**Product brief: palletizing robot arm for carton lines**

**Who and why**
- Packers of light cartons still stack pallets by hand. Our line builders want a four-axis palletizing robot arm, with its floor stand and a first gripper, that they can place beside an infeed conveyor.
- 300 a year. Middle price: cheaper than a general-purpose robot of this reach, but built for years of shift work.

**What it must do**
- Carry 60 kg, tool included, at 2,400 mm from its turning axis.
- Serve 1,200 × 1,000 mm pallets up to 120° to either side of the infeed, with stack tops up to 2,400 mm above the floor.
- Keep cartons level, and turn them to any heading.
- Move 500 cartons an hour with a 100° swing. The first gripper takes closed cartons of up to 5.5 kg with tops of 400 × 300 mm.
- Return to a position within 1 mm.
- On an electrical stop or power cut, hold its pose and keep the carton.

**What it must fit**
- Tools: ISO 9409-1-100-6-M8.
- Supply: 380 V, 7.5 kW, and air at 6 bar. Drives and controller stand in a separate cabinet; its cables arrive at the side away from the infeed.
- Floor: M20 anchors, supplied by the site, within 1.2 × 1.1 m.
- Total mass under 1,000 kg, for the site's forklift.

**Environment and service**
- Indoor packing halls with cardboard dust; IP54.
- A fitter can change any motor, or the arm's cables, without taking the arm apart.

# The design

**Reach, height and the torque they cost**

I start with two equal arms of 1,100 mm. If the elbow opens to 130°, the distance from shoulder to wrist is 2 × 1,100 × sin 65° = 1,994 mm. The shoulder stands 210 mm ahead of the turning axis and the tool axis 200 mm beyond the wrist, which gives 2,404 mm. Arms of 1,000 mm would have to open to about 168°, nearly straight, where the elbow hardly moves the load outward any more.

The payload, 590 N at 1.994 m, puts 1,180 N m on the shoulder. I estimate 250 kg for everything that swings on it, at a mean lever of 0.9 m: 2,200 N m more. So the shoulder must hold about 3,400 N m. The elbow sees 590 N × 1.1 m = 650 N m from the payload and, by my estimate, 1,130 in all.

A stand of 920 mm puts the shoulder 1,485 mm above the floor. With the pallet centred 1.5 m out, carton centres lie 1.15 to 1.89 m from the axis, and the cups rise to about 2.5 m everywhere there. That clears a 2.4 m stack. Over the far corners they come down to 230 mm; on a stand 300 mm taller they would stop at 530, too high for low first layers. The price is at the top, and I return to it in the check.

**Keeping the carton level without a fifth motor**

The wrist must stay level while both arms tilt. A belt through the arms would have to run on wheels of about 50 mm radius in the forearm's slim tip: 590 N × 200 mm = 118 N m becomes 2.4 kN, and belt stretch tilts the carton. I use two parallelograms with 350 mm short sides. A rear rod ties a two-armed plate at the elbow to the turret, and a front rod ties the wrist to that plate. The levers stand at 156° and 37° from level, so in the working range the rear linkage stays 26° from flat and the front one 20°. At 20° the front rod's lever is 120 mm and the payload loads it with 1.0 kN. I allow 3 kN in all, to cover the wrist's weight and acceleration too.

The front linkage must never pass through flat. Teeth on the forearm's tip therefore meet a tongue in the wrist's fork 3° beyond the controller's limits. At the raised end the lever is 102 mm, and the elbow's peak 4,000 N m would press 39 kN through the rod. Its I section, 48 × 44 mm, buckles at about 170 kN.

**Where the elbow motor sits**

A motor on the turret could drive the forearm through a crank and push rod. The forearm's 127° of tilt would leave that crank 26° from dead centre at each end, where its rod takes 2.2 times the force. A motor and reducer at the elbow weigh 34 kg and cost the shoulder at most 34 × 9.81 × 1.1 = 370 N m. I accept that and save a linkage.

The forearm lies in the upright plane of the turning axis, and the upper arm runs beside it. That plane also runs between the two main bearings of the shoulder reducer, so one cheek on the turret is enough and no second support is needed.

**Drives**

One arcminute at 2.4 m is already 0.7 mm, so planetary gearboxes with several arcminutes of play are out. All four axes get bought cycloidal reducers and servo motors with brakes. At an assumed 80% efficiency:

- Shoulder: 28.4 N m × 162 × 0.8 = 3,680 N m continuous, 9,200 peak. At 110°/s the motor turns at 2,970 of its 3,000 rpm. Its 44 N m brake holds 7,100 N m.
- Elbow: the reducer limits it to 1,600 N m continuous and 4,000 peak; its top speed is 110°/s.
- Waist: 130 to 1, with 4,700 N m peak. Payload inertia is 60 × 2.4² = 346 kg m², and I estimate 390 for the stretched arm. The empty return, 100° in 1.3 s, sets the speed: 120°/s with ramps of 0.47 s, or 4.5 rad/s². Even fully loaded that takes 3,300 N m.
- Flange: 155 N m continuous, with a top speed of 300°/s. A 60 kg load of 600 × 400 mm has 2.6 kg m² and needs 45 N m to reach full speed in 0.3 s.

The waist reducer is hollow and its motor stands 144 mm off centre, so cables rise through a fixed tube of 62 mm bore. A cable chain round the base would allow the swing too, but it would lie open to dust and knocks.

**Castings above, a welded frame below**

At 300 a year sand-cast links pay for their patterns. Welded boxes would need many plates and stress relief before machining. Base and turret are grey iron, since their weight hardly moves. Upper arm, elbow plate and rods are ductile iron. The upper arm is a box of about 185 × 139 mm with 11 mm walls; even the full 9,200 N m gives it only about 30 MPa. Forearm and wrist housing are A356 aluminium, heat-treated to T6. An iron forearm would add some 40 kg beyond the elbow, 400 N m or more, and push the shoulder past its continuous torque.

Casting asks for 1.5° of draft, 3 mm of stock on machined faces, and openings that hold the cores. Thin covers close the larger ones in the two arms.

The stand is welded from 75 × 5 mm square tube. At the waist's peak each leg takes 4,700 / (4 × 0.424) = 2.8 kN; bent over half a 330 mm bay, that is about 21 MPa. The seats for the base are milled after welding.

**Pivots without play**

Six passive pivots carry the levelling linkage and the wrist. Each has two taper roller bearings back to back. A spacer between the inner rings, ground to suit its pair, sets the preload, and the nut is simply drawn tight. An adjusting nut alone would leave the preload to the fitter's feel.

**Gripper, cables and air**

Four 50 mm bellows cups hold 264 N. A 5.5 kg carton at 7 m/s² and a friction of 0.5 needs 5.5 × (9.81 + 7/0.5) = 131 N. The valve is open at rest, so an electrical stop leaves the vacuum on.

Plugs and air enter at the base's back. One loom runs from there to the turret. A second begins at a plug on the turret and follows the arm in an outside conduit, whose holders open, so it comes off as one spare. A battery in a sealed box on the base keeps the encoders' turn counts.

**Building it**

The centre gear goes into the waist reducer, the reducer into the turret, and the turret onto the base. Then come shoulder, forearm, elbow plate, wrist, rods, looms and gripper. Waist, shoulder and elbow are each set with a gauge pin through two reamed holes, the flange with a two-pin gauge, and again after a motor or reducer change.

**Check against the brief**

- Reach 2,400 mm: met, 2,404.
- 60 kg: not shown yet. The shoulder holds about 3,400 of 3,680 N m, a thin margin on estimated masses and an assumed efficiency. The masses must be worked out before release and confirmed by weighing, the efficiency by a test under load; without that margin the shoulder needs a stronger drive.
- Pallets: the swing of 120° to either side is met, ±165°. First layers on a floor-standing pallet are met for cartons from about 100 mm high; flatter ones are missed, as told below. Stack tops at 2,400 mm: met, cups to about 2,500, if the last layer is laid in the order told below.
- Level, any heading: met; both rods are as long as their arms, 1,100 mm, and the flange turns 360° each way.
- 500 an hour, 7.2 s each: my moves add up to 6.3 s, leaving 0.9 s for the vacuum. To be tested.
- 1 mm repeatability: to be tested.
- Holding on a stop: met for the pose, by the brakes: 7,100 N m against 3,400 at the shoulder, 16 × 161 = 2,580 against 1,130 at the elbow. The vacuum stays on, but the carton is only safe if the cabinet ramps the drives down before the brakes close: to be tested. If the shoulder's drive trips on the way down, its brake shuts at once and the carton needs about 250 of the 264 N: too close, so the cups must grow unless a fuller sum clears them. Lost air drops it. All brakes shutting at full speed would throw it, so the cell needs a fence that catches it. Its gate stays locked, even without power, and opens only from within, until the air is shut off from outside, so that no one stands under a held carton. The lock is described at the end.
- Tool face: met, six M8 on a 100 mm circle, with a 63 mm recess and an 8 mm pin hole.
- 380 V, air at 6 bar, connections away from the infeed: met.
- 7.5 kW: not shown; the motors add up to 10.35 kW. What they draw together over the cycle must be worked out, then tested.
- Floor area: met, 1,040 × 960 mm, with eight anchor holes for M20.
- Mass: 863 kg estimated, met if weighing confirms it.
- IP54: to be tested.
- Service: met where the site's forklift lifts to 3.7 m, which the buyer has yet to confirm. The arm's loom unplugs at the turret and lifts out of its holders. Each motor comes out with its pinion after four screws; for shoulder and elbow the arm must be hung up first, as the brake leaves with the motor, and a dead motor can leave the arm in any pose. The tackle comes with the robot and is described at the end.
- Middle price: not costed; castings and drives must be priced at 300 a year.
- Years of shift work: not shown. The life of reducers, pivots and cables, and the fatigue of castings and welds, must be worked out.

Weak spots remain. The cups come no lower than 230 mm above the floor over the far corners. As the vacuum draws them up 15 mm, that is low enough for cartons of about 100 mm on a 150 mm pallet; flatter ones need the pallet raised. The price of the low stand is that at 2,400 mm cartons taller than about 100 mm don't pass over their neighbours, so the last layer must start at the end farthest from the infeed. Whether the lines can live with both limits is still to be asked of the buyer. The stops in the wrist are for slow jogging: the rods run 109 mm beside the middle of the elbow plate's bearing pair, so the elbow's full torque would bend the plate's rear arm. Such a hit costs a new plate and a check of its stub and bearings. This stays open: the rear arm must be made stronger, or the elbow's torque capped near these stops. A full-speed crash crushes the shoulder's rubber stops or bends the waist's stop pin, and can overload the reducers, whose crash load I have yet to work out. The first gripper uses only a fraction of the 60 kg; heavier goods need another tool.

**What comes with the robot**

Two kits go in the box and aren't drawn. The first holds the arm while the shoulder or elbow motor is out: two lever hoists of 1 t with slings, and hooks for the forks of the site's forklift. One hoist hangs the elbow, the other the wrist, and both are drawn tight before the motor's screws are loosened. Whichever way the arm would fall, one of these two ends would have to sink. All that swings weighs 250 + 60 = 310 kg, a third of what one hoist holds. The arm is highest when the upper arm stands upright and the forearm rises by 17°. The wrist pivot is then 1,485 + 1,100 + 1,100 × sin 17° = 2,907 mm above the floor and the wrist's lever ends at 3.16 m, so hooks and hoist need the forks at about 3.7 m.

The second is for the fence: a hand valve for the air and a lock for the gate, which share one key. The valve stands outside the fence and lets go of the key only when it is shut and the line behind it has vented; a carton that wasn't set down has then fallen. A contact on the valve stops the drives too. The key opens the gate, and stays in its lock until the gate is shut again. From within, a handle always opens it. While the gate is open its bolt takes a padlock: whoever goes in hangs his own there, so that no one can shut the gate behind him and free the key.

design.py (build123d, millimetres) builds the pieces and their assembly, and ends with product, the parts list, where each made piece names the folder of its shop programs. Its other words: bodies: what moves as one, the first standing still; joins: how the copies of a body hold; joints: a tree, each at 0 in the pose drawn; stops: copies that meet at the end of a range; loops: pins that close a linkage; couples: gears, screws, belts and cables; cables: drawn only; order: each copy with the way it comes from, and how far; show: about six seconds of the product at work; stands: false if it is held, hung or bolted down; mounted: what a wall, door or bench holds; carries: the load of its use; yearly: how many are made in a year; spec: the ratings, loads, sizes and flows of such a product; drives: what moves each axis; tools: tool points with their payload; tolerances: datums, sizes and fits that matter, by piece. Part 1 of 6:

FILE: design.py
"""Four-axis palletizing robot, 60 kg at 2,400 mm, with its vacuum gripper and pedestal.

Each link has its own frame: X along the link, Y along its pivots (the far side is +Y), Z up.
Y = 0 is the upright plane through the waist axis and the flange axis in all of them.
"""

import functools
import itertools
import math
from dataclasses import dataclass, field

from build123d import *


# ---------------------------------------------------------------- axes and pose
PEDESTAL_H = 920
SHOULDER = Vector(210, 0, 565)  # from the middle of the base's foot
UPPER_ARM_L = 1100
FOREARM_L = 1100
FLANGE_X = 200  # wrist pivot to axis 4
LEVER = 350  # short side of both parallelograms
REAR_LEVER_ANGLE = 156
FRONT_LEVER_ANGLE = 37
HEADING = -6  # of the arm, from +X
WAIST_ZERO = -90  # the heading that looks away from the connectors
LEAN = 33  # upper arm, forward of upright
DROOP = 49  # forearm, below level
WAIST_RANGE = 165
LEAN_RANGE = (-40, 85)
ELBOW_RANGE = (20, 130)  # angle between the two arms
DROOP_RANGE = (-17, 110)  # the controller's limit on shoulder and elbow together
DROOP_STOPS = (-20, 113)  # where the forearm's teeth meet the tongue in the wrist's fork
FLANGE_RANGE = 360
MASTER_FOLD = 45  # the elbow is mastered here, the waist at its zero, the upper arm upright, the flange square to the wrist
OVERRUN = 1  # degrees from the end of a range to its rubber pad

DRAFT = 1.5
STOCK = 3  # on the machined faces of castings
PLATE_BREAK, CAST_BREAK = 0.5, 1  # chamfers on the cut edges that a hand meets; a cast outline strays further
COUNTERBORE_BREAK = 0.3
BREAK_RUN_OUT = 0.5  # how far such a chamfer is cut on past its edge
BORING_HEAD = 100  # the largest seat that is bored; larger ones are ground in iron and milled in aluminium
PRESS, PRESS_BAND = 0.04, [-0.011, 0.019]  # a bearing's seat under its outer ring, and its band about that size: P7
CLEARANCE = {3: 3.4, 4: 4.5, 5: 5.5, 6: 6.6, 8: 9, 10: 11, 12: 13.5, 16: 17.5, 20: 22}
PITCH = {3: 0.5, 4: 0.7, 5: 0.8, 6: 1, 8: 1.25, 10: 1.5, 12: 1.75, 16: 2, 20: 2.5}
TAP_DRILL = {3: 2.5, 4: 3.3, 5: 4.2, 6: 5, 8: 6.8, 10: 8.5, 12: 10.2, 16: 14, 20: 17.5}
CAP_HEAD = {3: (5.5, 2.5), 4: (7, 3), 5: (8.5, 4), 6: (10, 5), 8: (13, 6), 10: (16, 8), 12: (18, 10), 16: (24, 14), 20: (30, 17)}  # ISO 4762: head, key
COUNTERBORE = {4: 8, 5: 10, 6: 11, 8: 15}
UP, DOWN, FAR, NEAR, FRONT, BACK = (Vector(v) for v in ((0, 0, 1), (0, 0, -1), (0, 1, 0), (0, -1, 0), (1, 0, 0), (-1, 0, 0)))
ON_Z = (Align.CENTER, Align.CENTER, Align.MIN)
UNDER_Z = (Align.CENTER, Align.CENTER, Align.MAX)


def polar(r, angle):
    return r * math.cos(math.radians(angle)), r * math.sin(math.radians(angle))


def spoke(r, angle, y=0):
    """A point at that radius and elevation about a link's Y axis."""
    x, z = polar(r, angle)
    return Vector(x, y, z)


REAR_PIN = spoke(LEVER, REAR_LEVER_ANGLE)
FRONT_PIN = spoke(LEVER, FRONT_LEVER_ANGLE)


# ---------------------------------------------------------------- bought drives (insides
@dataclass(frozen=True)
class Servo:
    """AC servo motor. Its flange face is z = 0, its shaft points to +z, its sockets to +y."""
    name: str
    frame: int
    length: int
    pilot: float
    circle: int
    screw: int
    shaft: int
    shaft_l: int
    key: tuple  # ISO 773: width, height, depth in the shaft, length
    tap: int  # in the shaft's end, for the pinion's draw bolt
    kg: float

    @property
    def flange(self):
        return self.frame // 10 + 2


@dataclass(frozen=True)
class Reducer:
    """Two-stage cycloidal reducer. The face of its case's flange is z = 0, its output looks to +z."""
    name: str
    flange_d: int
    flange_t: int
    case_d: int
    spigot_l: int
    case_l: int
    out_d: int
    out_l: int
    bore: int
    case_screws: tuple  # size, circle, count
    out_screws: tuple  # size, circle, angles from the middle between two cranks
    module: float
    teeth: tuple  # input gear, spur gears
    pins: int
    spur_z: int
    spur_w: int
    kg: float

    @property
    def crank_r(self):
        return self.module * sum(self.teeth) / 2

    @property
    def ratio(self):
        return 1 + self.pins * self.teeth[1] / self.teeth[0]


SERVO = "AC servo motor {} at most, 380 V, with 24 V brake {} N m, 17-bit multi-turn absolute encoder, thermal protector, oil seal and tapped shaft"
WAIST_MOTOR = Servo(SERVO.format("180 frame, 2.9 kW, 18.6 N m at 1500 rpm, peak 45 N m, 3000 rpm", 30), 180, 195, 114.3, 200, 12, 35, 45,
                    (10, 8, 5, 28), 8, 19)
SHOULDER_MOTOR = Servo(SERVO.format("180 frame, 4.4 kW, 28.4 N m at 1500 rpm, peak 71 N m, 3000 rpm", 44), 180, 245, 114.3, 200, 12, 35, 60,
                       (10, 8, 5, 40), 8, 25)
ELBOW_MOTOR = Servo(SERVO.format("130 frame, 2.3 kW, 15 N m at 1500 rpm, peak 38 N m, 3000 rpm", 16), 130, 260, 110, 145, 8, 22, 45,
                    (6, 6, 3.5, 25), 8, 14)
FLANGE_MOTOR = Servo(SERVO.format("80 frame, 750 W, 2.4 N m at 3000 rpm, peak 7.2 N m, 5000 rpm", 3.2), 80, 165, 70, 90, 5, 19, 35,
                     (6, 6, 3.5, 20), 6, 3.6)
WAIST_GEAR = Reducer("cycloidal reducer, hollow, size 200C, 34.2 to 1, 1960 N m, peak 4900 N m", 347, 28, 290, 14, 72, 260, 85, 76, (12, 318, 16),
                     (16, 215, (-16, 0, 16)), 1.5, (81, 42), 64, -26, 12, 52)
SHOULDER_GEAR = Reducer("cycloidal reducer, size 380, 162 to 1, 3724 N m, peak 9310 N m", 325, 30, 284, 45, 52, 245, 63, 56, (12, 304, 16),
                        (16, 180, (-16, 0, 16)), 1.5, (18, 63), 46, 46, 14, 44)
ELBOW_GEAR = Reducer("cycloidal reducer, size 160, 161 to 1, 1600 N m, peak 4000 N m", 244, 22, 204, 25, 52, 182, 65, 42, (12, 224, 12),
                     (12, 144, (-18, 0, 18)), 1, (18, 72), 40, 50, 12, 20)
FLANGE_GEAR = Reducer("cycloidal reducer, size 20E, 81 to 1, 167 N m, peak 412 N m", 145, 16, 122, 19, 38, 105, 46, 24, (6, 134, 16),
                      (8, 80, (-12, 12)), 1, (18, 36), 40, 35, 8, 4.7)
CRANKS = 3
MOTOR_STAGE = (2, 30, 114)  # waist: module, teeth of pinion and centre gear
WAIST_MOTOR_X = -MOTOR_STAGE[0] * (MOTOR_STAGE[1] + MOTOR_STAGE[2]) / 2
FLANGE_MOTOR_TURN = 45


@dataclass(frozen=True)
class Pivot:
    """Two taper roller bearings back to back, with their seal, cap, and the self-locking nut that clamps the cones on a spacer."""
    bearing: str
    bore: int
    outside: int
    width: int
    cup_w: int
    abutment: int  # the largest ring on a cone's small face that clears the cage, DIN 5418
    shank: int  # the shaft under the seal
    seal_w: int
    nut: tuple  # with a nylon insert: name, outside, width
    well: int  # the bore round the nut, which lets its socket in
    cap: tuple  # outside, screw, circle, count


ROD_PIVOT = Pivot("32006", 30, 55, 17, 13, 35, 40, 7, ("GUK 30", 47, 10.7), 58, (82, 5, 68, 6))
MAIN_PIVOT = Pivot("32008", 40, 68, 19, 14.5, 46, 50, 8, ("GUK 40", 59, 12.3), 70, (96, 6, 82, 6))
CAP_T = 10
PIN_HEAD = (78, 6, 60, 4)  # outside, screw, circle, count
CONDUIT_D = 34
CLAMP = (30, 70, 54, 30, 26)  # conduit clamp: length, width, height, height of its bore, half the screw pitch
PAD, BUFFER = (30, 15, 8), (40, 30, 10)  # rubber stops of waist and elbow, and of the shoulder: diameter, height, stud
PLUG = (12, 1.5, 10)  # grease outlets, DIN 906: thread, pitch, length
MASTER_D = 10  # one pin goes through two reamed holes when an axis stands where its encoder is set
DOWEL_D, DOWEL_L = 12, 30
CORD, CORD_DEPTH, CORD_WIDTH = 2, 1.5, 2.7  # O-rings under a flange, and their recess: squeezed 25%
GLAND_PITCH, GLAND_H, GLAND_STUD, SLIT = 1.5, 14, 9, 0.5  # split cable glands, and the slit by which a seal or holder opens
CLIP_W, CLIP_WALL, CLIP_LEG = 15, 2.8, 2.2  # rubber-lined cable clips, DIN 3016


# ---------------------------------------------------------------- shapes that castings are built from
def square_to(at, way):
    """The plane through a point that looks along way."""
    return Plane(at, x_dir=FAR if abs(way.X) > 0.999 else (FRONT - way * way.X).normalized(), z_dir=way)


def around(at, way, circle, angles):
    """Points on a bolt circle; a whole number spaces that many evenly, half a pitch off the X axis."""
    angles = [360 * (k + 0.5) / angles for k in range(angles)] if isinstance(angles, int) else angles
    return [square_to(at, way).from_local_coords(polar(circle / 2, a)) for a in angles]


def case_spots(gear, at, way):
    return around(at, way, *gear.case_screws[1:])


def output_spots(gear, at, way):
    return around(at, way, gear.out_screws[1], [360 * (k + 0.5) / CRANKS + a for k in range(CRANKS) for a in gear.out_screws[2]])


def motor_spots(motor, at, way, turn=0):
    return around(at, way, motor.circle, [turn + 45 + 90 * k for k in range(4)])


def clamp_spots(at, run, way):
    return [at + run.cross(way) * side * CLAMP[4] for side in (-1, 1)]


def belt(circles, point):
    """Tangent outline, anticlockwise, round circles (u, v, r); a negative r is a hollow."""
    if len(circles) == 1:
        u, v, r = circles[0]
        return Wire([Edge.make_circle(r, Plane(point(u, v), x_dir=point(1, 0) - point(0, 0),
                                               z_dir=(point(1, 0) - point(0, 0)).cross(point(0, 1) - point(0, 0))))])
    normals = [math.degrees(math.atan2(b[1] - a[1], b[0] - a[0]) - math.acos((a[2] - b[2]) / math.dist(a[:2], b[:2])))
               for a, b in zip(circles, circles[1:] + circles[:1])]
    rim = lambda c, angle: point(c[0] + polar(c[2], angle)[0], c[1] + polar(c[2], angle)[1])
    edges = []
    for k, c in enumerate(circles):
        come, go = normals[k - 1], normals[k]
        sweep = (go - come) % 360 if c[2] > 0 else -((come - go) % 360)
        edges += [Edge.make_three_point_arc(rim(c, come), rim(c, come + sweep / 2), rim(c, go)),
                  Edge.make_line(rim(c, go), rim(circles[(k + 1) % len(circles)], go))]
    return Wire(edges)


def oblong(u0, u1, v0, v1, r):
    return [(u0 + r, v0 + r, r), (u1 - r, v0 + r, r), (u1 - r, v1 - r, r), (u0 + r, v1 - r, r)]


def draft_loss(height, parting):
    """How far a cast side has drawn in at that height."""
    return abs(height - parting) * math.tan(math.radians(DRAFT))


def slab(circles, low, high, parting, edge=3, pull=FAR):
    """An outline drawn from low to high along the pull, widest at the parting, with its free ends rounded."""
    widest = min(max(parting, low), high)
    levels = sorted({low, widest, high})
    place = lambda h: (lambda u, v: Vector(u, h, v)) if pull == FAR else (lambda u, v: Vector(u, v, h))
    solid = Solid.make_loft([belt([(u, v, r - draft_loss(h, widest)) for u, v, r in circles], place(h)) for h in levels], ruled=True)
    ends = [f for f in solid.faces().filter_by(Axis((0, 0, 0), pull)) if abs(f.center().dot(pull) - widest) > 0.01]
    return solid.fillet(edge, [e for f in ends for e in f.edges()]) if edge else solid


def disc(at, r, low, high, parting, edge=3):
    return slab([(at.X, at.Z, r)], low, high, parting, edge)


def spun(profile, at=Vector(), way=UP):
    """A solid of revolution from points (r, z) or (r, z, corner radius)."""
    face = Face(Wire.make_polygon([(p[0], 0, p[1]) for p in profile]))
    for p in profile:
        if len(p) > 2:
            face = face.fillet_2d(p[2], [face.vertices().sort_by_distance((p[0], 0, p[1]))[0]])
    return square_to(at, way) * Solid.revolve(face, 360, Axis.Z)


def spar(rows, parting, wall=0, count=24):
    """A box beam along X through rows (x, z0, z1, y0, y1, chamfer), drafted from the parting; with wall, the room inside."""
    slopes = [[(v - u) / (b[0] - a[0]) for u, v in zip(a, b)] for a, b in zip(rows, rows[1:])]
    slopes = [slopes[0], *([2 * p * q / (p + q) if p * q > 0 else 0 for p, q in zip(a, b)] for a, b in zip(slopes, slopes[1:])), slopes[-1]]
    sections, first, last = [], rows[0][0] + wall, rows[-1][0] - wall
    for i in range(count):
        x = first + (last - first) * i / (count - 1)
        k = max(n for n in range(len(rows) - 1) if rows[n][0] <= x + 1e-6)
        h = rows[k + 1][0] - rows[k][0]
        t = (x - rows[k][0]) / h
        _, z0, z1, y0, y1, c = [(1 + 2 * t) * (1 - t) ** 2 * a + t * (1 - t) ** 2 * h * p + t * t * (3 - 2 * t) * b + t * t * (t - 1) * h * q
                                for a, b, p, q in zip(rows[k], rows[k + 1], slopes[k], slopes[k + 1])]
        z0, z1, y0, y1, c = z0 + wall, z1 - wall, y0 + wall, y1 - wall, c - wall / 2
        near, far = (abs(y - parting) * math.tan(math.radians(DRAFT)) for y in (y0, y1))
        corners = [(y0, z0 + near + c), (y0 + c, z0 + near), (parting, z0), (y1 - c, z0 + far), (y1, z0 + far + c), (y1, z1 - far - c),
                   (y1 - c, z1 - far), (parting, z1), (y0 + c, z1 - near), (y0, z1 - near - c)]
        sections.append(Wire.make_polygon([(x, y, z) for y, z in corners]))
    return Solid.make_loft(sections)


def blend(body, solid, radius):
    """Adds a solid to the casting being built, with a fillet where the two meet."""
    add(solid)
    fillet([edge for edge in body.edges(Select.NEW) if edge.is_interior], radius)


def block(x0, x1, y0, y1, z0, z1):
    return Solid.make_box(x1 - x0, y1 - y0, z1 - z0, Plane((x0, y0, z0)))


# ---------------------------------------------------------------- machined features
@dataclass
class Facing:
    """A flat, round (d) or oblong (w, h), that takes off what rises over it; hole: the opening in its middle."""
    name: str
    at: Vector
    way: Vector
    size: object
    hole: float = 0
    rise: float = STOCK

    def solids(self):
        if isinstance(self.size, tuple):
            w, h = self.size
            return [square_to(self.at, self.way) * Solid.extrude(Face(belt(oblong(-w / 2, w / 2, -h / 2, h / 2, 9), Vector)), UP * (self.rise + 0.5))]
        return [Solid.make_cylinder(self.size / 2, self.rise + 0.5, square_to(self.at, self.way))]


@dataclass
class Seat:
    """A bore from a face down to a shoulder, with a lead-in; cored: the hole that is there before; fit: the band of its size."""
    name: str
    at: Vector
    way: Vector
    d: float
    depth: float
    cored: float = 0
    lead: float = 0.8
    fit: object = None

    def solids(self):
        r = self.d / 2
        mouth = [(r, -self.lead), (r + self.lead, 0)] if self.lead else [(r, 0)]
        return [spun([(0, -self.depth), (r, -self.depth), *mouth, (0, 0)], self.at, self.way)]


@dataclass
class LeadIn:
    """The chamfer on a bore that is there before, or is cut from its other end."""
    name: str
    at: Vector
    way: Vector
    d: float
    lead: float = 0.5

    def solids(self):
        return [spun([(0, -self.lead), (self.d / 2, -self.lead), (self.d / 2 + self.lead, 0), (0, 0)], self.at, self.way)]


@dataclass
class Rim:
    """The outer edge of a face, broken at 45 degrees; edges: its straights and arcs in turn; at: a point within them."""
    name: str
    at: Vector
    way: Vector
    edges: list
    lead: float = CAST_BREAK

    def outward(self, edge, u):
        side = (edge % u).cross(self.way)
        return side if side.dot(edge @ u - self.at) > 0 else -side

    def solids(self):
        cuts, depth = [], self.lead + BREAK_RUN_OUT
        for edge in self.edges:
            out = self.outward(edge, 0)
            tip = edge @ 0 + out * BREAK_RUN_OUT - self.way * depth
            vee = Face(Wire.make_polygon([tip, tip + (self.way + out) * 2 * depth, tip + (self.way - out) * 2 * depth]))
            cuts.append(Solid.extrude(vee, edge @ 1 - edge @ 0) if edge.geom_type == GeomType.LINE else
                        Solid.revolve(vee, round(math.degrees(edge.length / edge.radius), 9), Axis(edge.arc_center, out.cross(edge % 0))))
        if (self.edges[0] @ 0 - self.edges[-1] @ 1).length > self.lead:  # an open one ends in the cutter's cone
            for edge, u in ((self.edges[0], 0), (self.edges[-1], 1)):
                out = self.outward(edge, u)
                tip = edge @ u + out * BREAK_RUN_OUT - self.way * depth
                half = Face(Wire.make_polygon([tip, tip + (self.way + out) * 2 * depth, tip + self.way * 2 * depth]))
                cuts.append(Solid.revolve(half, 180, Axis(tip, out.cross(edge % u) * (2 * u - 1))))
        return cuts


@dataclass
class Holes:
    """Drilled holes, depth at full diameter; thread: (size, depth); sunk: counterbore (d, depth)."""
    name: str
    spots: list
    way: Vector
    d: float
    depth: float
    thread: tuple = None
    reamed: bool = False
    sunk: tuple = None
    first: bool = False  # the piece is screwed to the machine's table through these
    pitch: float = None  # of a thread that isn't metric coarse

    @property
    def drill(self):
        return round(self.d - (0.2 if self.d <= 13 else 0.5), 1) if self.reamed else self.d

    @property
    def sinks_head(self):
        return bool(self.sunk) and self.sunk[1] > self.d / 2

    def solids(self):
        r = self.d / 2
        wide, deep = self.thread or self.sunk or (0, 0)
        rim = [(wide / 2, -COUNTERBORE_BREAK), (wide / 2 + COUNTERBORE_BREAK, 0)] if self.sinks_head else [(wide / 2, 0)]
        mouth = [(r, -deep), (wide / 2, -deep), *rim] if deep else [(r, 0)]
        return [spun([(0, -self.depth - 0.6 * r), (r, -self.depth), *mouth, (0, 0)], at, self.way) for at in self.spots]


@dataclass
class Countersink:
    """Of 90 degrees and d across, on a hole that this drill has made."""
    at: Vector
    way: Vector
    d: float
    drill: float

    def solids(self):
        return [Solid.make_loft([Wire.make_circle(self.d / 2 + z, square_to(self.at + self.way * z, self.way)) for z in (-3, -1, 1)])]


def open_mouths(cuts, body):
    """The holes of a casting that no screw covers are countersunk where they pass squarely through its skin."""
    mouths = []
    for group in cuts:
        if isinstance(group, Holes) and (group.first or group.name.endswith(("mastering hole", "spare threads", "lifting thread", "dowel hole"))):
            for at in group.spots:
                for point, normal in body.find_intersection_points(Axis(at, group.way)):
                    square = normal.dot(group.way)
                    if -1 < (at - point).dot(group.way) < group.depth + 1 and abs(square) > 0.96 and all((point - m.at).length > 1 for m in mouths):
                        d = (group.thread[0] if group.thread else group.d) + 2 * CAST_BREAK
                        mouths.append(Countersink(point, group.way * math.copysign(1, square), d, group.drill))
    return mouths


def tapped(name, spots, way, size, depth):
    return Holes(name, spots, way, TAP_DRILL[size], depth + 3 * PITCH[size], thread=(size, depth))


def drilled(name, spots, way, size, depth, **more):
    return Holes(name, spots, way, CLEARANCE[size], depth, **more)


def doweled(name, spots, way, d, depth):
    return Holes(name, spots, way, d, depth + 2, reamed=True)


def grease_inlet(at, way, wall):
    return tapped("grease nipple", [at], way, 6, wall + 3)


def grease_outlet(at, way, depth):
    """On the far side of a reducer from its nipple, so that new grease drives the old through it."""
    size, pitch, length = PLUG
    return Holes("grease outlet", [at], way, size - pitch, depth, thread=(size, length + 1), pitch=pitch)


def pad_hole(pad, at, way):
    return tapped("stop pad", [at], way, pad[2], pad[2] + 3)


def machine(features):
    """Cuts the features from the part being built."""
    for feature in features:
        add(feature.solids(), mode=Mode.SUBTRACT, clean=False)


def boss_rim(name, at, way, r, parting, joined=(0, 0), lead=CAST_BREAK):
    """Round the face of a boss on a link; joined: the elevations between which a lever or lug runs into it."""
    start, end = joined
    plane = Plane(at, x_dir=spoke(1, end), z_dir=NEAR)
    return Rim(name, at, way, [Edge.make_circle(r - draft_loss(at.Y, parting), plane, 0, 360 - (end - start))], lead)


def cast_outline(circles, y, parting):
    """The edges of a slab where it is faced at that height."""
    return belt([(x, z, r - draft_loss(y, parting)) for x, z, r in circles], lambda x, z: Vector(x, y, z)).edges()


def plate_rims(edges, thickness, within=Vector()):
    """Along these edges of a plate on z = 0, on both of its sides."""
    return [Rim("outline", within + UP * z, way, [Pos(0, 0, z) * edge for edge in edges], PLATE_BREAK) for z, way in ((thickness, UP), (0, DOWN))]


def hole_rims(holes, thickness):
    return [LeadIn("opening", Vector(x, y, z), way, d, PLATE_BREAK) for x, y, d in holes for z, way in ((thickness, UP), (0, DOWN))]


def oring_recess(name, at, way, spigot, cored):
    return Facing(f"{name} O-ring recess", at - way * CORD_DEPTH, way, spigot + 2 * CORD_WIDTH, cored, CORD_DEPTH)


def motor_seat(name, motor, at, way, wall=0):
    """The bore for a motor's pilot, with the recess for the O-ring under its flange; wall: it is bored from the reducer's side of that wall."""
    mouth, cored = at - way * CORD_DEPTH, motor.pilot - 10
    bore = [Seat(f"{name} pilot", at - way * (wall + 1), -way, motor.pilot, wall + 2, cored, 0, "H7"),
            LeadIn(f"{name} pilot", mouth, way, motor.pilot)] if wall else [Seat(f"{name} pilot", mouth, way, motor.pilot, 6.5, cored, 0.5, "H7")]
    return [oring_recess(name, at, way, motor.pilot, cored), *bore]


def clip_reach(d):
    """From the axis of a bundle to the screw of its clip."""
    return d / 2 + 8.5


def clip_hole(d, seat):
    return tapped("cable clip", [seat.from_local_coords((clip_reach(d), 0))], seat.z_dir, 6, 14)


def earth_hole(seat):
    return tapped("earth screw", [seat.origin], seat.z_dir, 6, 13)


def eye_cuts(name, pivot, at, way, width, deep, face_d, nut=True):
    """Both faces and both bearing seats of an eye; at lies on the face that looks along way, where the nut is; deep: (that side, the other).

    The land between the seats is bored with the seat on the far side, and is the datum for the other one."""
    land, cuts = pivot.outside - 6, []
    sides = ((at, way, deep[0], (deep[0] - pivot.cup_w - 1) * nut), (at - way * width, -way, deep[1], 0))
    for point, side, depth, well in sides:
        cuts += [Facing(f"{name} face", point, side, face_d, land - 8), *[Seat(f"{name} nut well", point, side, pivot.well, well, land - 8)] * bool(well),
                 Seat(f"{name} bearing seat", point - side * well, side, pivot.outside - PRESS, depth - well, land - 8, 0.4 if well else 0.8, PRESS_BAND)]
    point, _, depth, _ = sides[way != FAR]
    return [*cuts, Seat(f"{name} land", point + NEAR * depth, FAR, land, width - sum(deep) + 1, land - 8, 0, "H7")]


def lug_cuts(name, at, way, width):
    """A lug for a rod pin; at lies on the face under the pin's head."""
    return [Facing(f"{name} head face", at, way, 2 * LUG_R + 4, LUG_CORE - 4),
            Facing(f"{name} inner face", at - way * width, -way, 2 * LUG_R + 4, LUG_CORE - 4),
            Seat(f"{name} pin bore", at, way, ROD_PIVOT.shank, width + 1, LUG_CORE - 4, fit="H7"),
            tapped(f"{name} pin screws", around(at, way, *PIN_HEAD[2:]), way, PIN_HEAD[1], 15)]


LUG_R, LUG_CORE = 42, 33
ROD_Y = (100, 160)  # the eyes of both rods
ROD_GAP = 4
NEAR_LUG = (36, ROD_Y[0] - ROD_GAP)  # on the rod bracket and the wrist housing
FAR_LUG = (ROD_Y[1] + ROD_GAP, 256)  # on the elbow plate

# ---------------------------------------------------------------- base
FOOT, FOOT_T, FOOT_RELIEF, FOOT_PAD = 510, 35, 8, 100
FOOT_PADS, FOOT_FACE = [Vector(i, j, 0) * (FOOT - FOOT_PAD) / 2 for i in (-1, 1) for j in (-1, 1)], (FOOT_PAD + 8, FOOT_PAD + 8)
FOOT_SCREWS = [Vector(i * 215, j * 215, 0) for i in (-1, 1) for j in (-1, 1)]
FOOT_DOWEL, FOOT_DOWELS = (20, 40), [Vector(i * 226, -172, 0) for i in (-1, 1)]  # one in a hole, one in a slot
FOOT_SEAT = 30  # under the screw heads
EYE_FACE = 38
EYE_BOLTS = [Vector(i * 205, 165, FOOT_T - 2) for i in (-1, 1)]
EYE_THREADS = EYE_BOLTS + [Vector(i * 165, -205, FOOT_T - 2) for i in (-1, 1)]  # the two in front take theirs only for lifting
BELL_R, NECK_R, NECK_Z, NECK_TOP = 232, 164, 165, 238
BASE_WALL = 14
WAIST_Z = 282  # face of the reducer's flange
WAIST_SEAT = WAIST_Z - WAIST_GEAR.out_l
BASE_CEILING = WAIST_SEAT - 25
BOX_W, BOX_Y, BOX_H = 300, 365, 185
WINDOW = (220, 100)  # behind the connector plate
BOX_END = Plane((0, BOX_Y - (100 - FOOT_RELIEF) * math.tan(math.radians(DRAFT)), 100), x_dir=BACK, z_dir=(0, *polar(1, DRAFT)))
PLATE_SCREWS = [(i * 125, j * 60) for i in (-1, 0, 1) for j in (-1, 1)]
# The waist's stop is a mild steel pin: at full speed it bends by some 30 degrees, at 80 kN, and spares the castings. It draws out past the turret.
STOP_R, STOP_Z, STOP_TOP, WAIST_MASTER_Z = 252, 230, 246, 226
STOP_D, STOP_GRIP = 35, 0.04
STOP_SOCKET, STOP_BOSS_R, STOP_BOSS_Z, STOP_RIB = (117, BOX_H - 2), 45, 105, (20, 126)  # rib: thickness, lower edge
BATTERY_AT = Vector(0, 312, BOX_H - 2)
BATTERY_FLANGE = (196, 82, 8)
BATTERY_SCREWS = [Vector(i * 89, 0, 0) for i in (-1, 1)]
BOARD, BOARD_CORNER = (110, 56, 1.6), 2
BOARD_SCREWS = [Vector(i * 50, j * 23, 0) for i in (-1, 1) for j in (-1, 1)]
BOARD_X, BOARD_PLUG_X = 12, -42
CELL_AT, CELL_PEGS = (-18, 11), [(2.75, 6), (49.23, -6)]  # Keystone 2460 holder for an AA cell
BATTERY_LEAD, BATTERY_THREAD = Vector(-57, 0, 0), 25  # through a split gland in the roof of the connector box, whose hole passes its plug
BASE_CLIP = (35, Plane((-52, 170, 105), x_dir=NEAR, z_dir=DOWN))  # on a boss, at the end of the harness's service loop
BASE_CLIP_SCREW = BASE_CLIP[1].from_local_coords((clip_reach(BASE_CLIP[0]), 0))
BASE_EARTH = Plane((76, 0, BASE_CEILING), x_dir=NEAR, z_dir=DOWN)  # on bare metal
SEAT_RING = 110  # O-ring under the waist reducer, inside its screws
TUBE_D, TUBE_BORE, TUBE_FLANGE, TUBE_SCREWS = 70, 62, (110, 8), (6, 92, 4)
WAIST_OUTLET = Plane((*polar(NECK_R + 2, 255), 184), z_dir=(*polar(1, 255), 0))  # drilled through the ceiling to the sump
SUMP_R = 46


@functools.cache
def base_body():
    half = FOOT / 2
    with BuildPart() as body:
        add(slab(oblong(-half, half, -half, half, 20), FOOT_RELIEF, FOOT_T, FOOT_RELIEF, 4, UP))
        for x, y in ((i * (half - 2 - FOOT_PAD / 2), j * (half - 2 - FOOT_PAD / 2)) for i in (-1, 1) for j in (-1, 1)):
            add(slab(oblong(x - FOOT_PAD / 2, x + FOOT_PAD / 2, y - FOOT_PAD / 2, y + FOOT_PAD / 2, 18), -STOCK, FOOT_RELIEF, FOOT_RELIEF, 0, UP))
        add(spun([(0, FOOT_T - 5), (BELL_R + 12, FOOT_T - 5), (BELL_R + 12, FOOT_T), (BELL_R, FOOT_T, 12), (NECK_R + 2, NECK_Z, 50),
                  (NECK_R, NECK_TOP, 3), (0, NECK_TOP)]))
        blend(body, slab(oblong(-BOX_W / 2, BOX_W / 2, 40, BOX_Y, 14), FOOT_RELIEF, BOX_H, FOOT_RELIEF, 7, UP), 8)
        well, seat = WAIST_GEAR.case_d / 2 + 4, WAIST_GEAR.out_d / 2 - STOCK
        add(spun([(0, WAIST_SEAT + STOCK), (seat - 1, WAIST_SEAT + STOCK), (seat, WAIST_SEAT + 9), (well, WAIST_SEAT + 9, 3),
                  (well + 1, NECK_TOP + 1), (0, NECK_TOP + 1)]), mode=Mode.SUBTRACT)
    return body.part


@functools.cache
def base_room():
    bell, neck, hole = BELL_R - BASE_WALL - 2, NECK_R - BASE_WALL, TUBE_D / 2 - STOCK
    half = BOX_W / 2 - BASE_WALL
    with BuildPart() as room:
        add(spun([(0, -30), (bell - 1, -30), (bell, FOOT_RELIEF), (bell - 1, FOOT_T - 3), (neck, NECK_Z - 8), (neck - 4, BASE_CEILING - STOCK, 6),
                  (hole, BASE_CEILING - STOCK), (hole - 2, NECK_TOP - 10), (0, NECK_TOP - 10)]))
        add(slab(oblong(-half, half, 120, BOX_Y - BASE_WALL, 14), -24, BOX_H - BASE_WALL, FOOT_RELIEF, 7, UP))
        with BuildSketch(BOX_END.offset(-BASE_WALL - 8)):
            RectangleRounded(*WINDOW, 12)
        extrude(amount=BASE_WALL + 12)
        rib = oblong(-BOX_W / 2, BOX_W / 2, STOP_R - STOP_RIB[0] / 2, STOP_R + STOP_RIB[0] / 2, 6)
        for solid in (slab(rib, STOP_RIB[1], BOX_H, BOX_H, 4, UP), slab([(0, STOP_R, STOP_BOSS_R)], STOP_BOSS_Z, BOX_H, BOX_H, 4, UP)):
            add(solid, mode=Mode.SUBTRACT)
            fillet([edge for edge in room.edges(Select.NEW) if not edge.is_interior], 3)
        add(slab([(at.X, at.Y, 13) for at in (BASE_CLIP_SCREW, BASE_CLIP[1].origin)], BASE_CLIP_SCREW.Z, BOX_H, BOX_H, 2, UP), mode=Mode.SUBTRACT)
    return room.part


BASE_CUTS = [
    drilled("clamping holes", [Vector(i * 236, j * 130, FOOT_T) for i in (-1, 1) for j in (-1, 1)], UP, 8, FOOT_T, first=True),
    *[Facing("foot pad", at, DOWN, FOOT_FACE) for at in FOOT_PADS],
    Facing("ceiling", UP * BASE_CEILING, DOWN, WAIST_GEAR.out_screws[1] + 32, TUBE_D - 12),
    *[Facing("spot face", p + UP * FOOT_SEAT, UP, 40, rise=FOOT_T - FOOT_SEAT) for p in FOOT_SCREWS],
    Seat("reducer seat", UP * (WAIST_SEAT + 9), UP, WAIST_GEAR.out_d, 9, TUBE_D - 12, fit="H7"),
    Seat("reducer O-ring recess", UP * WAIST_SEAT, UP, SEAT_RING + 2 * CORD, CORD_DEPTH, TUBE_D - 12, 0),
    Seat("cable tube bore", UP * (WAIST_SEAT - CORD_DEPTH), UP, TUBE_D, WAIST_SEAT - BASE_CEILING, TUBE_D - 12, fit="H7"),
    oring_recess("cable tube", UP * BASE_CEILING, DOWN, TUBE_D, TUBE_D - 12),
    Facing("battery pad", BATTERY_AT, UP, (BATTERY_FLANGE[0] + 4, BATTERY_FLANGE[1] + 4), rise=BOX_H - BATTERY_AT.Z),
    Facing("stop face", Vector(0, STOP_R, STOP_SOCKET[1]), UP, STOP_D + 12, rise=BOX_H - STOP_SOCKET[1]),
    Seat("stop socket", Vector(0, STOP_R, STOP_SOCKET[1]), UP, STOP_D, STOP_SOCKET[1] - STOP_SOCKET[0], fit="H7"),
    *[Facing("eye bolt face", p, UP, EYE_FACE, rise=FOOT_T - p.Z) for p in EYE_THREADS],
    *[LeadIn("eye bolt face", Vector(p.X, p.Y, FOOT_T), UP, EYE_FACE, CAST_BREAK) for p in EYE_THREADS],
    Holes("eye bolts", EYE_THREADS, UP, TAP_DRILL[16], FOOT_T, thread=(16, 31)),
    drilled("foot screws", [p + UP * FOOT_SEAT for p in FOOT_SCREWS], UP, 20, FOOT_SEAT + 1),
    doweled("dowel hole", FOOT_DOWELS[:1], DOWN, FOOT_DOWEL[0], FOOT_T),
    Facing("dowel slot", FOOT_DOWELS[1] + UP * (FOOT_DOWEL[1] / 2 + 2), DOWN, (FOOT_DOWEL[0] + 16, FOOT_DOWEL[0] + 0.2), rise=FOOT_DOWEL[1] / 2 + 2),
    drilled("reducer screws", output_spots(WAIST_GEAR, UP * WAIST_SEAT, UP), UP, WAIST_GEAR.out_screws[0], WAIST_SEAT - BASE_CEILING + 1),
    tapped("cable tube screws", around(UP * BASE_CEILING, DOWN, *TUBE_SCREWS[1:]), DOWN, TUBE_SCREWS[0], 14),
    tapped("connector plate screws", [BOX_END.from_local_coords(p) for p in PLATE_SCREWS], BOX_END.z_dir, 5, 18),
    tapped("battery box screws", [BATTERY_AT + p for p in BATTERY_SCREWS], UP, 5, 16),
    tapped("board standoffs", [BATTERY_AT + FRONT * BOARD_X + p for p in BOARD_SCREWS], UP, 3, 8),
    Holes("battery gland", [BATTERY_AT + BATTERY_LEAD], UP, BATTERY_THREAD - GLAND_PITCH, BASE_WALL + 4, thread=(BATTERY_THREAD, BASE_WALL + 1),
          pitch=GLAND_PITCH),
    Holes("vent of the stop's socket", [Vector(0, STOP_R, STOP_BOSS_Z)], DOWN, TAP_DRILL[6], STOP_SOCKET[0] - STOP_BOSS_Z + 2),
    clip_hole(*BASE_CLIP), earth_hole(BASE_EARTH),
    grease_outlet(WAIST_OUTLET.origin, WAIST_OUTLET.z_dir, NECK_R + 4 - SUMP_R),
    Holes("sump", [WAIST_OUTLET.z_dir * SUMP_R + UP * (WAIST_SEAT - CORD_DEPTH)], UP, 8, WAIST_SEAT - CORD_DEPTH - WAIST_OUTLET.origin.Z),
    doweled("mastering hole", [Vector(*polar(NECK_R + 0.5, WAIST_ZERO), WAIST_MASTER_Z)], Vector(*polar(1, WAIST_ZERO)), MASTER_D, 8),
]


def make_base():
    with BuildPart() as base:
        add(base_body())
        add(base_room(), mode=Mode.SUBTRACT)
        machine(BASE_CUTS + open_mouths(BASE_CUTS, base_body()))
    return base.part


# ---------------------------------------------------------------- battery box
BATTERY_BOX, BATTERY_WALL = (156, 76, 42), 5
BATTERY_GASKET_T, BATTERY_RECESS = 2, 1.6  # squeezed 20% when the flange is down


def battery_outline(size, inset, r):
    return oblong(inset - size[0] / 2, size[0] / 2 - inset, inset - size[1] / 2, size[1] / 2 - inset, r)


@functools.cache
def battery_box_body():
    with BuildPart() as body:
        add(slab(battery_outline(BATTERY_FLANGE, 0, 12), -STOCK, BATTERY_FLANGE[2] + 1, -STOCK, 1, UP))
        add(slab(battery_outline(BATTERY_BOX, 0, 11), -STOCK, BATTERY_BOX[2], -STOCK, 7, UP))
    return body.part


def battery_box_room():
    return slab(battery_outline(BATTERY_BOX, BATTERY_WALL, 6), -30, BATTERY_BOX[2] - BATTERY_WALL, -STOCK, 3, UP)


BATTERY_BOX_CUTS = [
    Facing("flange", Vector(), DOWN, (BATTERY_FLANGE[0] + 6, BATTERY_FLANGE[1] + 6)),
    Facing("gasket recess", UP * BATTERY_RECESS, DOWN, BATTERY_BOX[:2], rise=BATTERY_RECESS),
    drilled("screws", [p + UP * (BATTERY_FLANGE[2] + 1) for p in BATTERY_SCREWS], UP, 5, BATTERY_FLANGE[2] + 2, sunk=(COUNTERBORE[5], 1)),
]


def make_battery_box():
    with BuildPart() as box:
        add(battery_box_body())
        add(battery_box_room(), mode=Mode.SUBTRACT)
        machine(BATTERY_BOX_CUTS)
    return box.part


# ---------------------------------------------------------------- turret
TABLE_R, TABLE_Z = 232, (256, 366)
DECK_Z = 350  # ceiling of the gear room
MOTOR_PAD_Z, MOTOR_PAD = 380, (-238, 60, 118)
CHEEK_R, CHEEK_Y = 172, (-80, 5)  # the faces for motor and reducer
MOTOR_BOSS = (128, -20)  # on the cheek: its radius, and the y of its root
WEB_Y, WEB_ANGLES = (-42, 4), (190, 318)  # where it runs into the cheek
CHEEK_RIB, RIB_RISE = (160, -135), 62  # x, and how far out on the table; its height at the motor's face
# The cheek's heel stands on a saddle, which takes its pull across the gear room's roof to the table's rim
SADDLE_X, SADDLE_Z, SADDLE_REACH, SADDLE_FILLET, SADDLE_THROAT = (58, 104), 420, 190, 8, 60
CENTRE_BEARING = (90, 115, 13)  # 6818
CENTRE_BEARING_TOP, CENTRE_FLOAT = 361, 1  # both outer rings slide in their seats, and the upper one has this room
TUBE_SEAL, TUBE_SEAL_Z = (TUBE_D, 90, 10), CENTRE_BEARING_TOP + 3
GUIDE_D, GUIDE_FLANGE, GUIDE_Z = 84, 90, 383  # the cable guide's seat
TAIL, TAIL_R, TAIL_THROAT = (-350, -246, 340, 450), 12, 391
BRACKET_SCREWS = [Vector(x, NEAR_LUG[0], z) for x in (-328, -270) for z in (362, 428)]
BRACKET_DOWELS = [Vector(x, NEAR_LUG[0], 395) for x in (-328, -270)]
EAR_Y = 238
EAR_SCREWS = [Vector(x, EAR_Y, 340) for x in (-118, -90, -62)]
EAR, EAR_ROOT = oblong(EAR_SCREWS[0].X - 18, EAR_SCREWS[2].X + 18, 322, 358, 9), 150
SHOULDER_STOP_R, SHOULDER_STOP_Y, ARM_LUG_W = 199, -20, 64
STOP_LUG_Y, STOP_LUG_DEPTH, STOP_LUG_FILLET = (-71, 3), 56, 12  # the cheek's lugs bear 300 kN from a pad that is crushed flat
SCALLOPS = [Vector(243, y, 312) for y in (-18, 22)]
WAIST_LUG_X, WAIST_LUG_W = (200, 264), 56
WAIST_PADS = [(Vector(244, side * WAIST_LUG_W / 2, STOP_Z), FAR * side) for side in (1, -1)]
LEDGE, CHEEK_WALL = 32, 30  # the screws of waist reducer and shoulder motor end short of the grease


def shoulder_stop(lean, side):
    """The face of a lug on the cheek whose pad meets the upper arm's front (1) or back (-1) at that lean."""
    along, across = spoke(1, 90 - lean), spoke(side, -lean)
    return SHOULDER + along * SHOULDER_STOP_R + across * (ARM_LUG_W / 2 + BUFFER[1]) + FAR * SHOULDER_STOP_Y, -across, along


SHOULDER_STOPS = [shoulder_stop(LEAN_RANGE[1] + OVERRUN, 1), shoulder_stop(LEAN_RANGE[0] - OVERRUN, -1)]


def drafted(at, way, parting, pull=FAR):
    """Point and normal of a side face of a slab, at the height of at, whose outline passes through at."""
    rise = at.dot(pull) - parting
    return at - way * abs(rise) * math.tan(math.radians(DRAFT)), way * polar(1, DRAFT)[0] + pull * math.copysign(polar(1, DRAFT)[1], rise)


def hull(corners, r):
    """An outline round points in a link's plane, taken anticlockwise."""
    corners = corners if (corners[1] - corners[0]).cross(corners[2] - corners[1]).Y < 0 else corners[::-1]
    return [(p.X, p.Z, r) for p in corners]


def stop_lug(pad, at, way, along, reach, depth):
    """Outline of a lug behind a pad's seat, that thickens on its way back along the arm to its root; depth: at the tip and at the root."""
    tip = pad[0] / 2 - 1
    return hull([at + along * u - way * v for u, v in ((tip, 8), (tip, depth[0] - 8), (-reach, depth[1] - 8), (-reach, 8))], 8)


def cheek_lug(at, way, along):
    """Outline of a lug behind a shoulder pad: its face runs into the cheek by a fillet, its back along the cheek's rim."""
    tip, r, drop = BUFFER[0] / 2 - 1, STOP_LUG_FILLET, (SHOULDER - at).dot(way)
    root = math.sqrt((CHEEK_R + r - 1) ** 2 - (drop - r) ** 2) - SHOULDER_STOP_R
    circles = [(at + along * u - way * v, size) for u, v, size in (
        (tip, 8, 8), (tip, STOP_LUG_DEPTH - 8, 8), (45 - SHOULDER_STOP_R, CHEEK_R - drop - 18, 8), (root - 30, -r - 14, 8), (root, -r, -r))]
    return [(p.X, p.Z, size) for p, size in circles[::1 if along.cross(way).Y > 0 else -1]]


def saddle():
    """A flange along the web's rear edge with a rib to each side, filleted into the motor's pad behind and into the table before it."""
    (back, front), r = SADDLE_X, SADDLE_FILLET
    heel, foot, pad, table = CHEEK_Y[0] + 10, TABLE_Z[1] - 5, MOTOR_PAD_Z + 2 * STOCK - 1, TABLE_Z[1] + 2
    section = [(back - 2 * r, pad - r, r), (back - 2 * r, DECK_Z - r, r), (front + 2 * r, DECK_Z - r, r), (front + 2 * r, table - r, r),
               (front + r, table + r, -r), (front - r, SHOULDER.Z, r), (back + r, SHOULDER.Z, r), (back - r, pad + r, -r)]
    with BuildPart() as rib:
        with BuildSketch(Plane.YZ) as outline:
            Polygon((-SADDLE_REACH, foot), (SADDLE_REACH, foot), (WEB_Y[1], SADDLE_Z), (WEB_Y[1], SHOULDER.Z), (heel, SHOULDER.Z),
                    (heel, SADDLE_Z), align=None)
            fillet(outline.vertices().sort_by_distance((heel, SADDLE_Z, 0))[0], SADDLE_THROAT)
        extrude(amount=TABLE_R)
        add(slab(section, -TABLE_R, TABLE_R, 0, 0), mode=Mode.INTERSECT)
    return rib.part


@functools.cache
def turret_body():
    low, top = TABLE_Z
    with BuildPart() as body:
        add(spun([(0, low - 5), (TABLE_R, low - 5), (TABLE_R, low + 20, 4), (TABLE_R - 12, low + 34, 12), (TABLE_R - 12, top - 44, 12),
                  (TABLE_R - 5, top - 30, 6), (TABLE_R - 5, top + 5), (0, top + 5)]))
        add(slab(oblong(-300, 300, low, top + 3, 12), -260, 260, 0, 0), mode=Mode.INTERSECT)
        add(slab(oblong(MOTOR_PAD[0], MOTOR_PAD[1], top - 22, MOTOR_PAD_Z + 2 * STOCK, 9), -MOTOR_PAD[2], MOTOR_PAD[2], 0, 4))
        add(saddle())
        add(slab([(SADDLE_X[1], 352, 14), (205, 290, 16), (SHOULDER.X, SHOULDER.Z, CHEEK_R - 6)], *WEB_Y, 0, 3))
        add(disc(SHOULDER, CHEEK_R, CHEEK_Y[0] + 4, CHEEK_Y[1] + STOCK, 0, 4))
        add(disc(SHOULDER, MOTOR_BOSS[0], CHEEK_Y[0] - STOCK, MOTOR_BOSS[1], 0, 2))
        x, reach = CHEEK_RIB
        add(slab(oblong(x - 12, x + 12, 345, 440, 8), reach, -20, 0, 0).split(Plane((x, reach + 4, top), z_dir=(0, -RIB_RISE, CHEEK_Y[0] - reach)),
                Keep.BOTTOM))
        heel, _, *crown = oblong(*TAIL, TAIL_R)
        add(slab([(-195, 290, 14), (-195, 362, 14), (TAIL[1] + 14, TAIL_THROAT, -14), *crown, heel], -16, NEAR_LUG[0] + STOCK, 0, 2))
        add(slab(EAR, EAR_ROOT, EAR_Y + STOCK, 0, 2))
        add(slab(oblong(185, 262, low - 6, low + 14, 5), -130, 130, 0, 0) & Solid.make_cylinder(TABLE_R + 14, 400))
        add(slab(oblong(*WAIST_LUG_X, STOP_Z - 19, low + 12, 6), -WAIST_LUG_W / 2, WAIST_LUG_W / 2, 0))
        for stop in SHOULDER_STOPS:
            add(slab(cheek_lug(*stop), *STOP_LUG_Y, 0, 0))
        add(slab([(208, 288, 16), (334, 478, 14)], CHEEK_Y[0] + 7, 2, 0, 5))
        add(slab([(209, 288, 18), (262, 370, 13)], -10, 58, 0, 8))
    return body.part


@functools.cache
def turret_rooms():
    flange, spigot, hub = WAIST_GEAR.flange_d / 2 + 4, WAIST_GEAR.case_d / 2 - STOCK, GUIDE_D / 2 - STOCK
    waist = spun([(0, TABLE_Z[0] - 44), (flange - 8, TABLE_Z[0] - 40), (flange, TABLE_Z[0] - 39), (flange, WAIST_Z - STOCK),
                  (spigot, WAIST_Z - STOCK), (spigot, WAIST_Z + LEDGE), (188, WAIST_Z + LEDGE, 8),
                  (188, DECK_Z, 8), (hub, DECK_Z), (hub, MOTOR_PAD_Z + 30), (0, MOTOR_PAD_Z + 36)])
    pilot = WAIST_MOTOR.pilot / 2 - STOCK
    motor = spun([(0, DECK_Z - 10), (pilot - 12, DECK_Z - 10), (pilot - 12, DECK_Z + 8), (pilot, DECK_Z + 16), (pilot, MOTOR_PAD_Z + 30),
                  (0, MOTOR_PAD_Z + 38)], FRONT * WAIST_MOTOR_X)
    seat = SHOULDER_GEAR.case_d / 2 - STOCK
    shoulder = spun([(0, CHEEK_Y[0] - 35), (pilot - 2, CHEEK_Y[0] - 35), (pilot, CHEEK_Y[0] + CHEEK_WALL), (seat - 10, CHEEK_Y[0] + CHEEK_WALL, 6),
                     (seat - 10, CHEEK_Y[1] - SHOULDER_GEAR.spigot_l + 1),
                     (seat - 1, CHEEK_Y[1] - SHOULDER_GEAR.spigot_l + 1), (seat, CHEEK_Y[1]), (seat - 1, CHEEK_Y[1] + 30), (0, CHEEK_Y[1] + 30)],
                     SHOULDER, FAR)
    return [waist.fuse(motor), shoulder, *(spun([(0, -22), (13, -22, 12), (13, 42, 12), (0, 42)], at, spoke(1, 58)) for at in SCALLOPS)]


WAIST_GREASE, SHOULDER_GREASE = Vector(-70, 103, MOTOR_PAD_Z), SHOULDER + Vector(0, CHEEK_Y[0], 110)
TURRET_EYES = [drafted(at, UP, 0) for at in (SHOULDER + Vector(0, -56, CHEEK_R), Vector((TAIL[0] + TAIL[1]) / 2, 14, TAIL[3]))]

TURRET_CLIPS = [(d, Plane(at, x_dir=FRONT * side, z_dir=way)) for d, x, side in ((30, -12, 1), (20, 0, -1))
                for at, way in [drafted(Vector(x, side * 100, MOTOR_PAD_Z + 2 * STOCK), UP, 0)]]
TURRET_EARTH = Plane((42, 100, MOTOR_PAD_Z), x_dir=NEAR, z_dir=UP)  # on bare metal

def turret_rims():
    heel, _, *crown = oblong(*TAIL, TAIL_R)
    tail = cast_outline([(TAIL[1] - TAIL_R, TAIL_THROAT, TAIL_R), *crown, heel], NEAR_LUG[0], 0)
    pad_ends = MOTOR_PAD[0] + 2, WAIST_MOTOR_X + WAIST_MOTOR.frame / 2 - 4
    return [boss_rim("shoulder motor face", SHOULDER + FAR * CHEEK_Y[0], NEAR, *MOTOR_BOSS),
            boss_rim("cheek face", SHOULDER + FAR * CHEEK_Y[1], FAR, CHEEK_R, 0, WEB_ANGLES),
            Rim("bracket face", BRACKET_DOWELS[0], FAR, tail[1:-1]), Rim("ear", EAR_SCREWS[1], FAR, cast_outline(EAR, EAR_Y, EAR_ROOT)),
            *[Rim("motor pad", Vector(WAIST_MOTOR_X, 0, MOTOR_PAD_Z), UP, [Edge.make_line(*((x, side * MOTOR_PAD[2], MOTOR_PAD_Z) for x in pad_ends))])
              for side in (-1, 1)]]


TURRET_CUTS = [
    drilled("clamping holes", [Vector(*polar(204, a), TABLE_Z[1] + 3) for a in (50, 100, 230, 270)], UP, 8, 118, first=True),
    Facing("flange face", UP * WAIST_Z, DOWN, WAIST_GEAR.flange_d + 4, WAIST_GEAR.case_d - 8),
    Seat("waist reducer seat", UP * WAIST_Z, DOWN, WAIST_GEAR.case_d, LEDGE + 1, WAIST_GEAR.case_d - 8, fit="H7"),
    Seat("centre bearing seat", UP * DECK_Z, DOWN, CENTRE_BEARING[1], CENTRE_BEARING_TOP + CENTRE_FLOAT - DECK_Z, GUIDE_D - 8, fit="H7"),
    Seat("relief for the inner ring", UP * (CENTRE_BEARING_TOP + CENTRE_FLOAT), DOWN, CENTRE_BEARING[1] - 9,
         TUBE_SEAL_Z - CENTRE_BEARING_TOP - CENTRE_FLOAT, GUIDE_D - 8, 0),
    Seat("tube seal seat", UP * TUBE_SEAL_Z, DOWN, TUBE_SEAL[1], TUBE_SEAL[2], GUIDE_D - 8, fit="H8"),
    Seat("guide seat", UP * (TUBE_SEAL_Z + TUBE_SEAL[2]), DOWN, GUIDE_D, GUIDE_Z + STOCK + 1 - TUBE_SEAL_Z - TUBE_SEAL[2], GUIDE_D - 8, 0, "H7"),
    Facing("guide face", UP * GUIDE_Z, UP, GUIDE_FLANGE + 2, GUIDE_D),
    Facing("motor pad", Vector(WAIST_MOTOR_X - 1, 0, MOTOR_PAD_Z), UP, (WAIST_MOTOR.frame + 12, 2 * MOTOR_PAD[2] + 8), rise=2 * STOCK),
    Facing("earth face", TURRET_EARTH.origin + NEAR * 14, UP, (22, 84), rise=2 * STOCK),
    *motor_seat("waist motor", WAIST_MOTOR, Vector(WAIST_MOTOR_X, 0, MOTOR_PAD_Z), UP),
    Facing("cheek face", SHOULDER + FAR * CHEEK_Y[1], FAR, 2 * CHEEK_R + 2, SHOULDER_GEAR.case_d - 10),
    Seat("shoulder reducer seat", SHOULDER + FAR * CHEEK_Y[1], FAR, SHOULDER_GEAR.case_d, SHOULDER_GEAR.spigot_l + 2, SHOULDER_GEAR.case_d - 28,
         fit="H7"),
    Facing("bracket face", Vector((TAIL[0] + TAIL[1]) / 2, NEAR_LUG[0], (TAIL[2] + TAIL[3]) / 2), FAR,
           (TAIL[1] - TAIL[0] + 8, TAIL[3] - TAIL[2] + 12)),
    Facing("ear", EAR_SCREWS[1], FAR, (100, 44)),
    Facing("shoulder motor face", SHOULDER + FAR * CHEEK_Y[0], NEAR, 260, SHOULDER_MOTOR.pilot - 12),
    *motor_seat("shoulder motor", SHOULDER_MOTOR, SHOULDER + FAR * CHEEK_Y[0], NEAR, CHEEK_WALL),
    tapped("waist reducer screws", case_spots(WAIST_GEAR, UP * WAIST_Z, DOWN), DOWN, WAIST_GEAR.case_screws[0], 20),
    tapped("waist motor screws", motor_spots(WAIST_MOTOR, Vector(WAIST_MOTOR_X, 0, MOTOR_PAD_Z), UP), UP, WAIST_MOTOR.screw, 18),
    tapped("shoulder reducer screws", case_spots(SHOULDER_GEAR, SHOULDER + FAR * CHEEK_Y[1], FAR), FAR, SHOULDER_GEAR.case_screws[0], 26),
    tapped("shoulder motor screws", motor_spots(SHOULDER_MOTOR, SHOULDER + FAR * CHEEK_Y[0], NEAR), NEAR, SHOULDER_MOTOR.screw, 18),
    tapped("bracket screws", BRACKET_SCREWS, FAR, 12, 26), doweled("bracket dowels", BRACKET_DOWELS, FAR, DOWEL_D, DOWEL_L / 2),
    tapped("harness plate screws", EAR_SCREWS, FAR, 8, 17),
    grease_inlet(WAIST_GREASE, UP, MOTOR_PAD_Z - DECK_Z), grease_inlet(SHOULDER_GREASE, NEAR, CHEEK_WALL),
    *[clip_hole(*clip) for clip in TURRET_CLIPS], earth_hole(TURRET_EARTH),
    *[pad_hole(BUFFER, *drafted(at, way, 0)) for at, way, _ in SHOULDER_STOPS], *[pad_hole(PAD, *seat) for seat in WAIST_PADS],
    *[tapped("lifting thread", [at], way, 12, 21) for at, way in TURRET_EYES],
    doweled("waist mastering hole", [Vector(WAIST_LUG_X[1], 0, WAIST_MASTER_Z)], FRONT, MASTER_D, WAIST_LUG_X[1] - WAIST_LUG_X[0]),
    doweled("shoulder mastering hole", [SHOULDER + Vector(0, SHOULDER_STOP_Y, CHEEK_R)], UP, MASTER_D, 10),
    *turret_rims(),
]


def make_turret():
    with BuildPart() as turret:
        add(turret_body())
        add(turret_rooms(), mode=Mode.SUBTRACT)
        machine(TURRET_CUTS + open_mouths(TURRET_CUTS, turret_body()))
    return turret.part


# ---------------------------------------------------------------- rod bracket
BRACKET_PIN = SHOULDER + REAR_PIN
BRACKET_PARTING = NEAR_LUG[0] + 18
BRACKET_FOOT, BRACKET_FOOT_T = oblong(TAIL[0], TAIL[1] - 2, TAIL[2], TAIL[3] + 22, 12), 28
BRACKET_LUG_ROOT = (160, 250)  # the elevations between which the arm runs into its lug
BRACKET_ARCH = (TAIL[1] + 54, 580, -60)  # the waist motor lifts out of its seat under it
